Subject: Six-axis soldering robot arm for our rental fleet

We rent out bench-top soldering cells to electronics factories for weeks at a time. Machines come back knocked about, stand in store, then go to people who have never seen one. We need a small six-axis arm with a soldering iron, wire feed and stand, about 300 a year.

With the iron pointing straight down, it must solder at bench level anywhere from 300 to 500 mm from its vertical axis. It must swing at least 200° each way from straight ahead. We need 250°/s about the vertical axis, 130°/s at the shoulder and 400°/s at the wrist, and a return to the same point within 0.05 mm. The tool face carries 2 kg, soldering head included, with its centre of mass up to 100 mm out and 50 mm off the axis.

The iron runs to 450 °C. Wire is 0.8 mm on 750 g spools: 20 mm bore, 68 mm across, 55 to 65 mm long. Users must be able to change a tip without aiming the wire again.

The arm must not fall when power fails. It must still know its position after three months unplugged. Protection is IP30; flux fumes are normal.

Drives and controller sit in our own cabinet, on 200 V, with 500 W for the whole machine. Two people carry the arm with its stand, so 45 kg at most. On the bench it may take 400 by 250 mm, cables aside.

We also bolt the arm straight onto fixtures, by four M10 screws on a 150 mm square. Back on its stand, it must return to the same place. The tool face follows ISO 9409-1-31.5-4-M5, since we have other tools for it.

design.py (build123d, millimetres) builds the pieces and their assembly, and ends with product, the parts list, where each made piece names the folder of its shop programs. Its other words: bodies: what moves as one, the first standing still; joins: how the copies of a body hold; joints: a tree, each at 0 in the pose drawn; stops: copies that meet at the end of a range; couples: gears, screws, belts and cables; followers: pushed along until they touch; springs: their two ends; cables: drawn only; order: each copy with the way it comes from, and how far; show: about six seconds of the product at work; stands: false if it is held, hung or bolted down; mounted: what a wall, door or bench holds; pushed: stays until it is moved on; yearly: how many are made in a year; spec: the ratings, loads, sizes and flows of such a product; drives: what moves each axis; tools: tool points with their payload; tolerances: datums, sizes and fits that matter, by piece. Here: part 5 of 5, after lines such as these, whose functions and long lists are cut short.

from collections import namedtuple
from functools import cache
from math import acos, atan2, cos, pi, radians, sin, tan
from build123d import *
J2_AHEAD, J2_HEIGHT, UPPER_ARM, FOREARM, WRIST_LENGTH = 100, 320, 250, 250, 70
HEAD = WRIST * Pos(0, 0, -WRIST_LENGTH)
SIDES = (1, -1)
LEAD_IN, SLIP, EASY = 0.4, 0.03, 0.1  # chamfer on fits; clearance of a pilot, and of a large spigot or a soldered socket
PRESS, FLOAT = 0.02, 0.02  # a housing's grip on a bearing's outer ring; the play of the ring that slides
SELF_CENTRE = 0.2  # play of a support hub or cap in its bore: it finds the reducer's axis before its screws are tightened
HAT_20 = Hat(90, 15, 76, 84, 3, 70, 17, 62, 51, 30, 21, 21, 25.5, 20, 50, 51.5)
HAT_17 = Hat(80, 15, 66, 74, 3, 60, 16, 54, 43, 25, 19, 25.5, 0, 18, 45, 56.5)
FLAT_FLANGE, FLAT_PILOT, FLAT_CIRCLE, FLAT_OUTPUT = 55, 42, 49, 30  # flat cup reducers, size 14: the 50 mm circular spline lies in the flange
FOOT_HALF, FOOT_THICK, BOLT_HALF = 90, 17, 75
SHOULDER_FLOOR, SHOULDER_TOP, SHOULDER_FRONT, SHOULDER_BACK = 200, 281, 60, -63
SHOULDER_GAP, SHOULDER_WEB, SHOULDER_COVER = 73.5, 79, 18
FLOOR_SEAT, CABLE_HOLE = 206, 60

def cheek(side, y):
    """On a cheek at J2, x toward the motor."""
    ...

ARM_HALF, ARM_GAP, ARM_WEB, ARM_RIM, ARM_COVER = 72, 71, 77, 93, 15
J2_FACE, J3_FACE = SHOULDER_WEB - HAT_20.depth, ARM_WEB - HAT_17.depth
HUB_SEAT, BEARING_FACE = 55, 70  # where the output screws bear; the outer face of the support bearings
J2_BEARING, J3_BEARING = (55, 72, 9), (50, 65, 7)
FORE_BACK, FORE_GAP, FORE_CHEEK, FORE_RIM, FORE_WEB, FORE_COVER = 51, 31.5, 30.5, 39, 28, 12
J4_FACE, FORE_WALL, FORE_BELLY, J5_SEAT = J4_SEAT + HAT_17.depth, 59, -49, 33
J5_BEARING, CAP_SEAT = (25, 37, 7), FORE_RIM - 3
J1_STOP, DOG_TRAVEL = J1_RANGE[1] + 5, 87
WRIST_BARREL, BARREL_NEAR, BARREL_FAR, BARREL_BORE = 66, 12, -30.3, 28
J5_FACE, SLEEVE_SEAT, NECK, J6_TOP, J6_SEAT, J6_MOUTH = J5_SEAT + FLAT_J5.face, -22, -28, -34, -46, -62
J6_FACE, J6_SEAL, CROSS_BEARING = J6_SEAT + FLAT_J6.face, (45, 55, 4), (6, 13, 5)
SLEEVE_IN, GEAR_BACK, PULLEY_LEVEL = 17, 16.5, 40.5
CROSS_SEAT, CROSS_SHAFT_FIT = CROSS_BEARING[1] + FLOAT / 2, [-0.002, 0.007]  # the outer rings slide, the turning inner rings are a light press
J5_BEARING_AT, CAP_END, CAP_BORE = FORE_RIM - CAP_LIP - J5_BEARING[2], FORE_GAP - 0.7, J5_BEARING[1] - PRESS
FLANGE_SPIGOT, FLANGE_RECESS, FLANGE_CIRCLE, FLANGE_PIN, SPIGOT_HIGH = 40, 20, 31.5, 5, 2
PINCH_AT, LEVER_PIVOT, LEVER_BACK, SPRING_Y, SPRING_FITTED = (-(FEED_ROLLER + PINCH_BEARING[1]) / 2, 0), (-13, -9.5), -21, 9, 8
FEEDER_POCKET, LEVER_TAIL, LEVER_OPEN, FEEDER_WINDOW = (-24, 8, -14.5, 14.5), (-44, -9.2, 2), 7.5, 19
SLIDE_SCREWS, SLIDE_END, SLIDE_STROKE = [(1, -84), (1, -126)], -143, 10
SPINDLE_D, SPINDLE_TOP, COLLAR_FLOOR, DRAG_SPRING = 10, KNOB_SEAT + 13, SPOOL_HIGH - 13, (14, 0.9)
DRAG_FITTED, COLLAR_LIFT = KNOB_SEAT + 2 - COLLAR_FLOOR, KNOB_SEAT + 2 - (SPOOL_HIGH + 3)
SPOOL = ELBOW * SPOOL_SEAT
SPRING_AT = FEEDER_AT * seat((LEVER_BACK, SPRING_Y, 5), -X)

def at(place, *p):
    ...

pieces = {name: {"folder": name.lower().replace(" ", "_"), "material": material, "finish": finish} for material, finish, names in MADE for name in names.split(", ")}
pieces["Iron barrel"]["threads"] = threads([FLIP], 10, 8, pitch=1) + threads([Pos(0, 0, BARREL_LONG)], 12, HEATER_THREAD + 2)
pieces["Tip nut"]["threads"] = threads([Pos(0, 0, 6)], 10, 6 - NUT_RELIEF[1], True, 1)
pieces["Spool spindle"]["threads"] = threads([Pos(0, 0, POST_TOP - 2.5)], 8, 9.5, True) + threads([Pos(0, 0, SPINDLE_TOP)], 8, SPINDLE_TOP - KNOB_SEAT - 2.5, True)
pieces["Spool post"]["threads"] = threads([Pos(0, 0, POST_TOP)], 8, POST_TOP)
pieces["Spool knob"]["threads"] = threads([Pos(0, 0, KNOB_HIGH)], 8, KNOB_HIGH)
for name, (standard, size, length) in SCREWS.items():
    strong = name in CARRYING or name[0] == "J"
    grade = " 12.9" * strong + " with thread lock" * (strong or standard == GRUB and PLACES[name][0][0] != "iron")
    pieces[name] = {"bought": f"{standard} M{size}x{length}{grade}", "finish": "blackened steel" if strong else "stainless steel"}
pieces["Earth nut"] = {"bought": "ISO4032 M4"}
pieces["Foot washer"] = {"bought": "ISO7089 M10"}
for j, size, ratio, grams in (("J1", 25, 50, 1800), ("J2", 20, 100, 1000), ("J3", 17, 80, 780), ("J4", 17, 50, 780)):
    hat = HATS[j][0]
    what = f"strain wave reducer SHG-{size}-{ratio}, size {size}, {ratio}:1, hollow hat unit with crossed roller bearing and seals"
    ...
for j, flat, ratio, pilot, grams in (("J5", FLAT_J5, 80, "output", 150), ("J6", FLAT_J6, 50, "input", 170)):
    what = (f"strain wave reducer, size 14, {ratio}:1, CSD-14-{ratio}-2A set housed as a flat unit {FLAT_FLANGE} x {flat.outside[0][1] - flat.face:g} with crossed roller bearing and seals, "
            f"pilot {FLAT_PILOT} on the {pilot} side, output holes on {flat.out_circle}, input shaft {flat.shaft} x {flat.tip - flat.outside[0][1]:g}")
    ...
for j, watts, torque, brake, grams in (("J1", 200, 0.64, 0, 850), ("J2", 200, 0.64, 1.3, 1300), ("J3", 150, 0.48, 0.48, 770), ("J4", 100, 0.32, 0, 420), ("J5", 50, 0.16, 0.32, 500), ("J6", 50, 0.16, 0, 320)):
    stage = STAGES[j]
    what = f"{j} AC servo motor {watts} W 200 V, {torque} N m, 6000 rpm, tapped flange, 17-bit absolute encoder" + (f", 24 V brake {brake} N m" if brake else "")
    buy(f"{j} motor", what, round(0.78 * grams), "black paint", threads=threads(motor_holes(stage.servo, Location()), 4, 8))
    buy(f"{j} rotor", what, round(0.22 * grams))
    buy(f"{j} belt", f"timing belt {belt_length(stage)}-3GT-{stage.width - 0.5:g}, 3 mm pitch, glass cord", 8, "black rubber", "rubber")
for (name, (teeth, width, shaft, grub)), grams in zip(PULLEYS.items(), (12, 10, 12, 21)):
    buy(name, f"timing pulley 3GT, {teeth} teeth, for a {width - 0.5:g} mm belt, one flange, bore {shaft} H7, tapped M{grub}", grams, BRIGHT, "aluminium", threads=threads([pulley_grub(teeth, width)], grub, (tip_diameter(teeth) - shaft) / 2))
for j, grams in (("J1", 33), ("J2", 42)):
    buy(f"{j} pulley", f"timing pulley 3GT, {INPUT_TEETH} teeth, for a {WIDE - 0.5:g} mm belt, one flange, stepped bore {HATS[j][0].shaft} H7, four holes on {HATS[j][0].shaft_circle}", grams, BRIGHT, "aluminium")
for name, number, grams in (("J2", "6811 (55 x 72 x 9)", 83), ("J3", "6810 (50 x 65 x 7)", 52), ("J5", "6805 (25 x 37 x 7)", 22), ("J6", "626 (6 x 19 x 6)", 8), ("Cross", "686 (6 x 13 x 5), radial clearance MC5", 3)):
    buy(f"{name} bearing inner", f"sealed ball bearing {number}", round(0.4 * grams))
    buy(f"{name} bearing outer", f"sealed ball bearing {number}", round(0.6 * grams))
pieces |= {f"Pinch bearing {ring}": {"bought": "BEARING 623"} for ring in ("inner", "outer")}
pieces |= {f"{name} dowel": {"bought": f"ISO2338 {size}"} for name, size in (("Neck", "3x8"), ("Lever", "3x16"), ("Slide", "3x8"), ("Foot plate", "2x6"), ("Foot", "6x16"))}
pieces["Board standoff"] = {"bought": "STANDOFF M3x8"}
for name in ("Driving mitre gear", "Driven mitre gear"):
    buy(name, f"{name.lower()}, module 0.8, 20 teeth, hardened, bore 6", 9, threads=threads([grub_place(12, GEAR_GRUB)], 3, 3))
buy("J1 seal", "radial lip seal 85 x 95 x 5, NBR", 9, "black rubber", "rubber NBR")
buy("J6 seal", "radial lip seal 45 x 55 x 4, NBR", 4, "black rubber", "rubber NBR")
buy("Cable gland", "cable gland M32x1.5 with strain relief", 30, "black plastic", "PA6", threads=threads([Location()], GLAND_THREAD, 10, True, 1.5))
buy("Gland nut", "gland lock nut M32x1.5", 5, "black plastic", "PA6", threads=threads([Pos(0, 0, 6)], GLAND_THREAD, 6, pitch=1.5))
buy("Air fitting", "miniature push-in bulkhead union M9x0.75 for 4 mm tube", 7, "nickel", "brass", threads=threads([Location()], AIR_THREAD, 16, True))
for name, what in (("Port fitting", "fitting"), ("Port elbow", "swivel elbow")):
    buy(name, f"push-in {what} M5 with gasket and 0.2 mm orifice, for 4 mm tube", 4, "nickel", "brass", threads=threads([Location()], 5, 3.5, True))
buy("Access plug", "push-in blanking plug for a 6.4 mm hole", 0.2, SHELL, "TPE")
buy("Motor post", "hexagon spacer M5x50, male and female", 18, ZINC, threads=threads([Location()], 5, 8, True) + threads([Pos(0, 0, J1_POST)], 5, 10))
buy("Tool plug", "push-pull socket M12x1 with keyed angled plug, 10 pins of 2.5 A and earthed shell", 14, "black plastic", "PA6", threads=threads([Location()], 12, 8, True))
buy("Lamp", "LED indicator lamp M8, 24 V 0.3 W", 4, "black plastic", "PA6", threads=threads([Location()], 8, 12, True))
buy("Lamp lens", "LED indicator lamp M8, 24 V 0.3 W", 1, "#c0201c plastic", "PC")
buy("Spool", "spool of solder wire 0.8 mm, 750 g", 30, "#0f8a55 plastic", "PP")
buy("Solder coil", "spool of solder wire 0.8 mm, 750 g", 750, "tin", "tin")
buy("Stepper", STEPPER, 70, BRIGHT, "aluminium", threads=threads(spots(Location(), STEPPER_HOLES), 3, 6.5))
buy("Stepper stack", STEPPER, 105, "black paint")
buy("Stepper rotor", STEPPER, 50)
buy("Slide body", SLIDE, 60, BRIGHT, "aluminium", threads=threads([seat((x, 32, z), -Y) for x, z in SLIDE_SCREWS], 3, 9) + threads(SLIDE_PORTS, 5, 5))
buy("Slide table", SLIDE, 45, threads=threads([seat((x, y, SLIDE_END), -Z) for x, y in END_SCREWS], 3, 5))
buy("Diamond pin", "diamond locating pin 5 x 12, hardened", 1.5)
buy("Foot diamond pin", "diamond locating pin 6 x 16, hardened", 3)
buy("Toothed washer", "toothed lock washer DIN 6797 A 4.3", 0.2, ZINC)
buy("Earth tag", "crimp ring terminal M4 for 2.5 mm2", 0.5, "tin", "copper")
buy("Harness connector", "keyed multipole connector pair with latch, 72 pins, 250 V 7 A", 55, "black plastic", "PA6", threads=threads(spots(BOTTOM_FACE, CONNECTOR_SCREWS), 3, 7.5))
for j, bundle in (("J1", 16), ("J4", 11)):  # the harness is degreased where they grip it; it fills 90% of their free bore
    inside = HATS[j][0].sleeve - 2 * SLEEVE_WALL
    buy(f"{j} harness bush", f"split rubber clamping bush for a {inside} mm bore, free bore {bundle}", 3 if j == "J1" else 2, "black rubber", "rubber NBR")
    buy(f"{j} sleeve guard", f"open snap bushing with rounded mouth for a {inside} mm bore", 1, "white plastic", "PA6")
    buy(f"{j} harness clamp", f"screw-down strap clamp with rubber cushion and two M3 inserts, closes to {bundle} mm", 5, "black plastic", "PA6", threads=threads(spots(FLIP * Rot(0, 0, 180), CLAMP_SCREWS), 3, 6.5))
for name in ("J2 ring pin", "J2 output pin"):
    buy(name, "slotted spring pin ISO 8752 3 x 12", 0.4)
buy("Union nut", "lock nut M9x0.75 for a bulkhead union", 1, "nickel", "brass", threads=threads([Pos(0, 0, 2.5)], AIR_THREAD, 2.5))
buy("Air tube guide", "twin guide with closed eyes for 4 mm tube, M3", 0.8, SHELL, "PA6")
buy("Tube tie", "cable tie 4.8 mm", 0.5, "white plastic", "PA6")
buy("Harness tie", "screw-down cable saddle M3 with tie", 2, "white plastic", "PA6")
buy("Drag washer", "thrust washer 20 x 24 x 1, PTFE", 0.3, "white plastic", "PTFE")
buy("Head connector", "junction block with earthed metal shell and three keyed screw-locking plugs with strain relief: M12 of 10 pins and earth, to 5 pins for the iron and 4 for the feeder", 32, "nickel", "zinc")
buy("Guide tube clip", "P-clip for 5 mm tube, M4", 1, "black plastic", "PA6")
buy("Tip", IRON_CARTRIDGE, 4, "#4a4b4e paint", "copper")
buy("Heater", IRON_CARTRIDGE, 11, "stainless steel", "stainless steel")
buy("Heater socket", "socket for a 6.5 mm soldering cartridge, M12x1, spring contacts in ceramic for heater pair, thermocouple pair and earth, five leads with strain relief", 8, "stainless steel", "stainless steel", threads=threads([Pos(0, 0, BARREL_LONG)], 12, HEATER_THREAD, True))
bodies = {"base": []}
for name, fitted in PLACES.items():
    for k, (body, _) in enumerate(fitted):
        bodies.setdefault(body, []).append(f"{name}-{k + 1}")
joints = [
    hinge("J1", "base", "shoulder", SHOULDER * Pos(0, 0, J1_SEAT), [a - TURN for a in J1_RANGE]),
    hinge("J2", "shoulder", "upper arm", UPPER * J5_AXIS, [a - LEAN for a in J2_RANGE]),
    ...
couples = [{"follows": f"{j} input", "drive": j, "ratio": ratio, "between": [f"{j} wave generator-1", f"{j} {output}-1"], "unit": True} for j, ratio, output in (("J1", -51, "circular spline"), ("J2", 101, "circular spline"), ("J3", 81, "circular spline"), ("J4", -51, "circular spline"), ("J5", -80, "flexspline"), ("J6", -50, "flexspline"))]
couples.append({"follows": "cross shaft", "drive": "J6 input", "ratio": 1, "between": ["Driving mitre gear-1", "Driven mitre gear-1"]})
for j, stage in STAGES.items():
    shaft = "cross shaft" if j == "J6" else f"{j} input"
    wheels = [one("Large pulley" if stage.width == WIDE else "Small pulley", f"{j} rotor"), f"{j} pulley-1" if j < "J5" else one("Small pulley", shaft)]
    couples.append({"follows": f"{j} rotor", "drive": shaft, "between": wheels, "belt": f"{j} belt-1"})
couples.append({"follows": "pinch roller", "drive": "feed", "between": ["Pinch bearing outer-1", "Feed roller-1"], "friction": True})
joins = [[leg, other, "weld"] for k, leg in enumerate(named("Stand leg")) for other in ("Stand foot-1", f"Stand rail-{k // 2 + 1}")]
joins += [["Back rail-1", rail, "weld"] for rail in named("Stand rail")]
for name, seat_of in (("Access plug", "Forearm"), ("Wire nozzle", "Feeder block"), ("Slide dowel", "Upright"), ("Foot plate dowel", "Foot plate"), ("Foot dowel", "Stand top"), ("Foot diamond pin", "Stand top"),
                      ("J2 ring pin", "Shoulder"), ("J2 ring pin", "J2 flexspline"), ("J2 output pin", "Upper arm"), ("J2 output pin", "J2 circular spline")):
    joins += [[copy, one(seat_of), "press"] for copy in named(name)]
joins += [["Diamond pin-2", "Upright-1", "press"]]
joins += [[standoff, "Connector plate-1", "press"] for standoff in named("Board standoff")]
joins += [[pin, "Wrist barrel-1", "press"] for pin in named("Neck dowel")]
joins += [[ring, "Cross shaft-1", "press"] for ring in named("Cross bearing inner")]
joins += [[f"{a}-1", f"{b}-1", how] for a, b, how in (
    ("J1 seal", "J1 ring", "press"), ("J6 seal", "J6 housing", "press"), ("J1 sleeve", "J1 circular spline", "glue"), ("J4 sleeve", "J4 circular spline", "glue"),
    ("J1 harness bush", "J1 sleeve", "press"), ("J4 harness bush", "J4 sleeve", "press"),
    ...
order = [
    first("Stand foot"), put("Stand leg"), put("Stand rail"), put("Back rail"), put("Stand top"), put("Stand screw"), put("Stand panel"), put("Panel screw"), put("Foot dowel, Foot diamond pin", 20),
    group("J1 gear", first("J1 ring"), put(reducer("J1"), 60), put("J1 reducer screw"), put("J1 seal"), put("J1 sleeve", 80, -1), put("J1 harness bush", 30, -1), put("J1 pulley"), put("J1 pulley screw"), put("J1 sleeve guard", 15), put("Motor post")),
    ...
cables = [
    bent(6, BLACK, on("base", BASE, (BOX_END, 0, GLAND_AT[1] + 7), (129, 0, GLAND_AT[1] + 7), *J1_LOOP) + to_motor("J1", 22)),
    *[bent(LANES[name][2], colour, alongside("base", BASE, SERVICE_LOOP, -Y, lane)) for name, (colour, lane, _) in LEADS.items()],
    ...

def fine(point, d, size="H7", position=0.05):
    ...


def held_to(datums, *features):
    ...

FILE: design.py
# Bearing seats and reducer pilots lie in line across each fork; the pin holes clock the tool
tolerances = {
    "Shoulder": held_to([[40, 40, SHOULDER_FLOOR], [0, 0, FLOOR_SEAT - 2]], *[fine(at(cheek(s, SHOULDER_WEB - 3)), HAT_20.pilot) for s in SIDES]),
    "Upper arm": held_to([[0, J2_FACE, HAT_20.out_circle / 2], [0, J2_FACE + 3, 0]], fine([0, 4 - BEARING_FACE, 0], J2_BEARING[1] - PRESS, "JS7"), *[fine([0, s * (ARM_WEB - 3), UPPER_ARM], HAT_17.pilot) for s in SIDES]),
    "Elbow": held_to([[0, J3_FACE, HAT_17.out_circle / 2], [0, J3_FACE + 3, 0]], fine([0, 4 - BEARING_FACE, 0], J3_BEARING[1] - PRESS, "JS7")),
    "Forearm": held_to([[J4_FACE, 0, HAT_17.out_circle / 2], [J4_FACE - 1, 0, 0]], fine([FOREARM, J5_SEAT - 2, 0], FLAT_PILOT), fine([FOREARM, 2 - CAP_SEAT, 0], FLAT_PILOT)),
    **{f"{j} hub": held_to([[hat.ring / 2 - 1, 0, 0], [(hat.pilot - SELF_CENTRE) / 2, 0, -2]], fine([(bearing[0] - FLOAT) / 2, 0, BEARING_FACE - web - 3], bearing[0] - FLOAT, "h7")) for j, hat, bearing, web in (("J2", HAT_20, J2_BEARING, SHOULDER_WEB), ("J3", HAT_17, J3_BEARING, ARM_WEB))},
    "Wrist sleeve": held_to([[17, 0, -SLEEVE_SEAT], [(BARREL_BORE - SLIP) / 2, 0, SLEEVE_IN + 2]], fine([(J5_BEARING[0] - FLOAT) / 2, 0, FORE_RIM - 4], J5_BEARING[0] - FLOAT, "h6"),
                            *[fine([0, 0, z], CROSS_SEAT, "JS6", 0.02) for z in (SLEEVE_IN + 2, FORE_RIM - 2)]),
    "Cross shaft": held_to([[3.5, 0, FORE_RIM], [CROSS_BEARING[0] / 2, 0, FORE_RIM - 2]], fine([CROSS_BEARING[0] / 2, 0, FORE_RIM - 2], CROSS_BEARING[0], CROSS_SHAFT_FIT)),
    "J5 bearing cap": held_to([[0, FLAT_CIRCLE / 2, CAP_SEAT], [(FLAT_PILOT - SELF_CENTRE) / 2, 0, CAP_SEAT - 2]], fine([0, 0, FORE_RIM - 3], CAP_BORE, "JS7")),
    "Tool flange": held_to([[0, 15, 0], [0, 0, 4]], fine([FLANGE_CIRCLE / 2, 0, 3], FLANGE_PIN)),
    "Adapter plate": held_to([[0, 15, 0], [0, 0, 1]], fine([FLANGE_CIRCLE / 2, 0, -3], FLANGE_PIN)),
    "together": [["Wrist barrel", "J6 housing"]],
}

product = {
    "name": "Six-axis soldering robot arm",
    "yearly": 300,
    "pieces": pieces,
    "bodies": bodies,
    "joins": joins,
    "joints": joints,
    "couples": couples,
    "stops": [
        {"joint": "pinch", "at": 0, "between": ["Pinch bearing outer-1", "Feed roller-1"]}, {"joint": "pinch", "at": LEVER_OPEN, "between": ["Pinch lever-1", "Feeder block-1"]},
        {"joint": "collar", "at": 0, "between": ["Spool collar-1", "Spool-1"]}, {"joint": "collar", "at": COLLAR_LIFT, "between": ["Spool collar-1", "Spool knob-1"]},
        *[{"joint": "stop dog", "at": s * DOG_TRAVEL, "between": ["Stop dog-1", "J1 ring-1"]} for s in SIDES],
    ],
    "followers": [{"joint": "stop dog", "between": ["Stop dog-1", "Turntable-1"], "pushed": True}],
    "springs": [
        {"copy": "Pinch spring-1", "from": ["lever", at(SPRING_AT)], "to": ["flange", at(SPRING_AT, 0, 0, SPRING_FITTED)]},
        {"copy": "Drag spring-1", "from": ["collar", at(SPOOL, 0, 0, COLLAR_FLOOR)], "to": ["elbow", at(SPOOL, 0, 0, COLLAR_FLOOR + DRAG_FITTED)]},
    ],
    "drives": [
        *[{"joint": j, "by": [f"{j} motor-1", f"{j} rotor-1"], "rated": rated, "peak": peak, "speed": speed, "brake": j in ("J2", "J3", "J5"), **({"with": "J5"} if j == "J6" else {})}
          for j, rated, peak, speed in (("J1", 48, 120, 300), ("J2", 52, 107, 150), ("J3", 24, 56, 300), ("J4", 9, 27, 450), ("J5", 5.4, 16, 450), ("J6", 3.7, 12, 720))],
        {"joint": "feed", "by": ["Stepper-1", "Stepper rotor-1"], "rated": 0.18, "peak": 0.28, "speed": 500, "brake": False},
        {"joint": "iron", "by": ["Slide body-1", "Slide table-1"], "rated": 10, "peak": 14, "speed": 100, "brake": False},
    ],
    "tools": [{"on": "Tool flange-1", "at": at(HEAD), "payload_kg": 2}],
    "cables": cables,
    "order": order,
    "show": [
        {"move": {"J1": -35, "J2": -15, "J3": -20, "J4": 30, "J5": 15, "J6": 60}, "seconds": 1.2},
        {"move": {"J1": -50, "J2": 22, "J3": 8, "J4": 0, "J5": -30, "J6": 0}, "seconds": 1.2},
        {"move": {"iron": SLIDE_STROKE, "feed": 140}, "seconds": 0.7},
        {"move": {"iron": 0, "feed": 110}, "seconds": 0.4},
        {"move": {"J1": -20, "J2": 26, "J3": -2, "J5": -24, "J6": -90}, "seconds": 0.9},
        {"move": {"iron": SLIDE_STROKE, "feed": 250}, "seconds": 0.7},
        {"move": {"iron": 0, "J1": 0, "J2": 0, "J3": 0, "J5": 0, "J6": 0}, "seconds": 1.2},
    ],
    "stands": False,
    "mounted": ["Stand foot-1"],
    "spec": {"grams": 32900, "volts": 200, "watts": 500, "ip": 30, "hot": {"Heater-1": 450}, "mates": [["Tool flange-1", f"PCD {FLANGE_CIRCLE}"], ["Base-1", f"holes {2 * BOLT_HALF}"]]},
    "tolerances": tolerances,
}
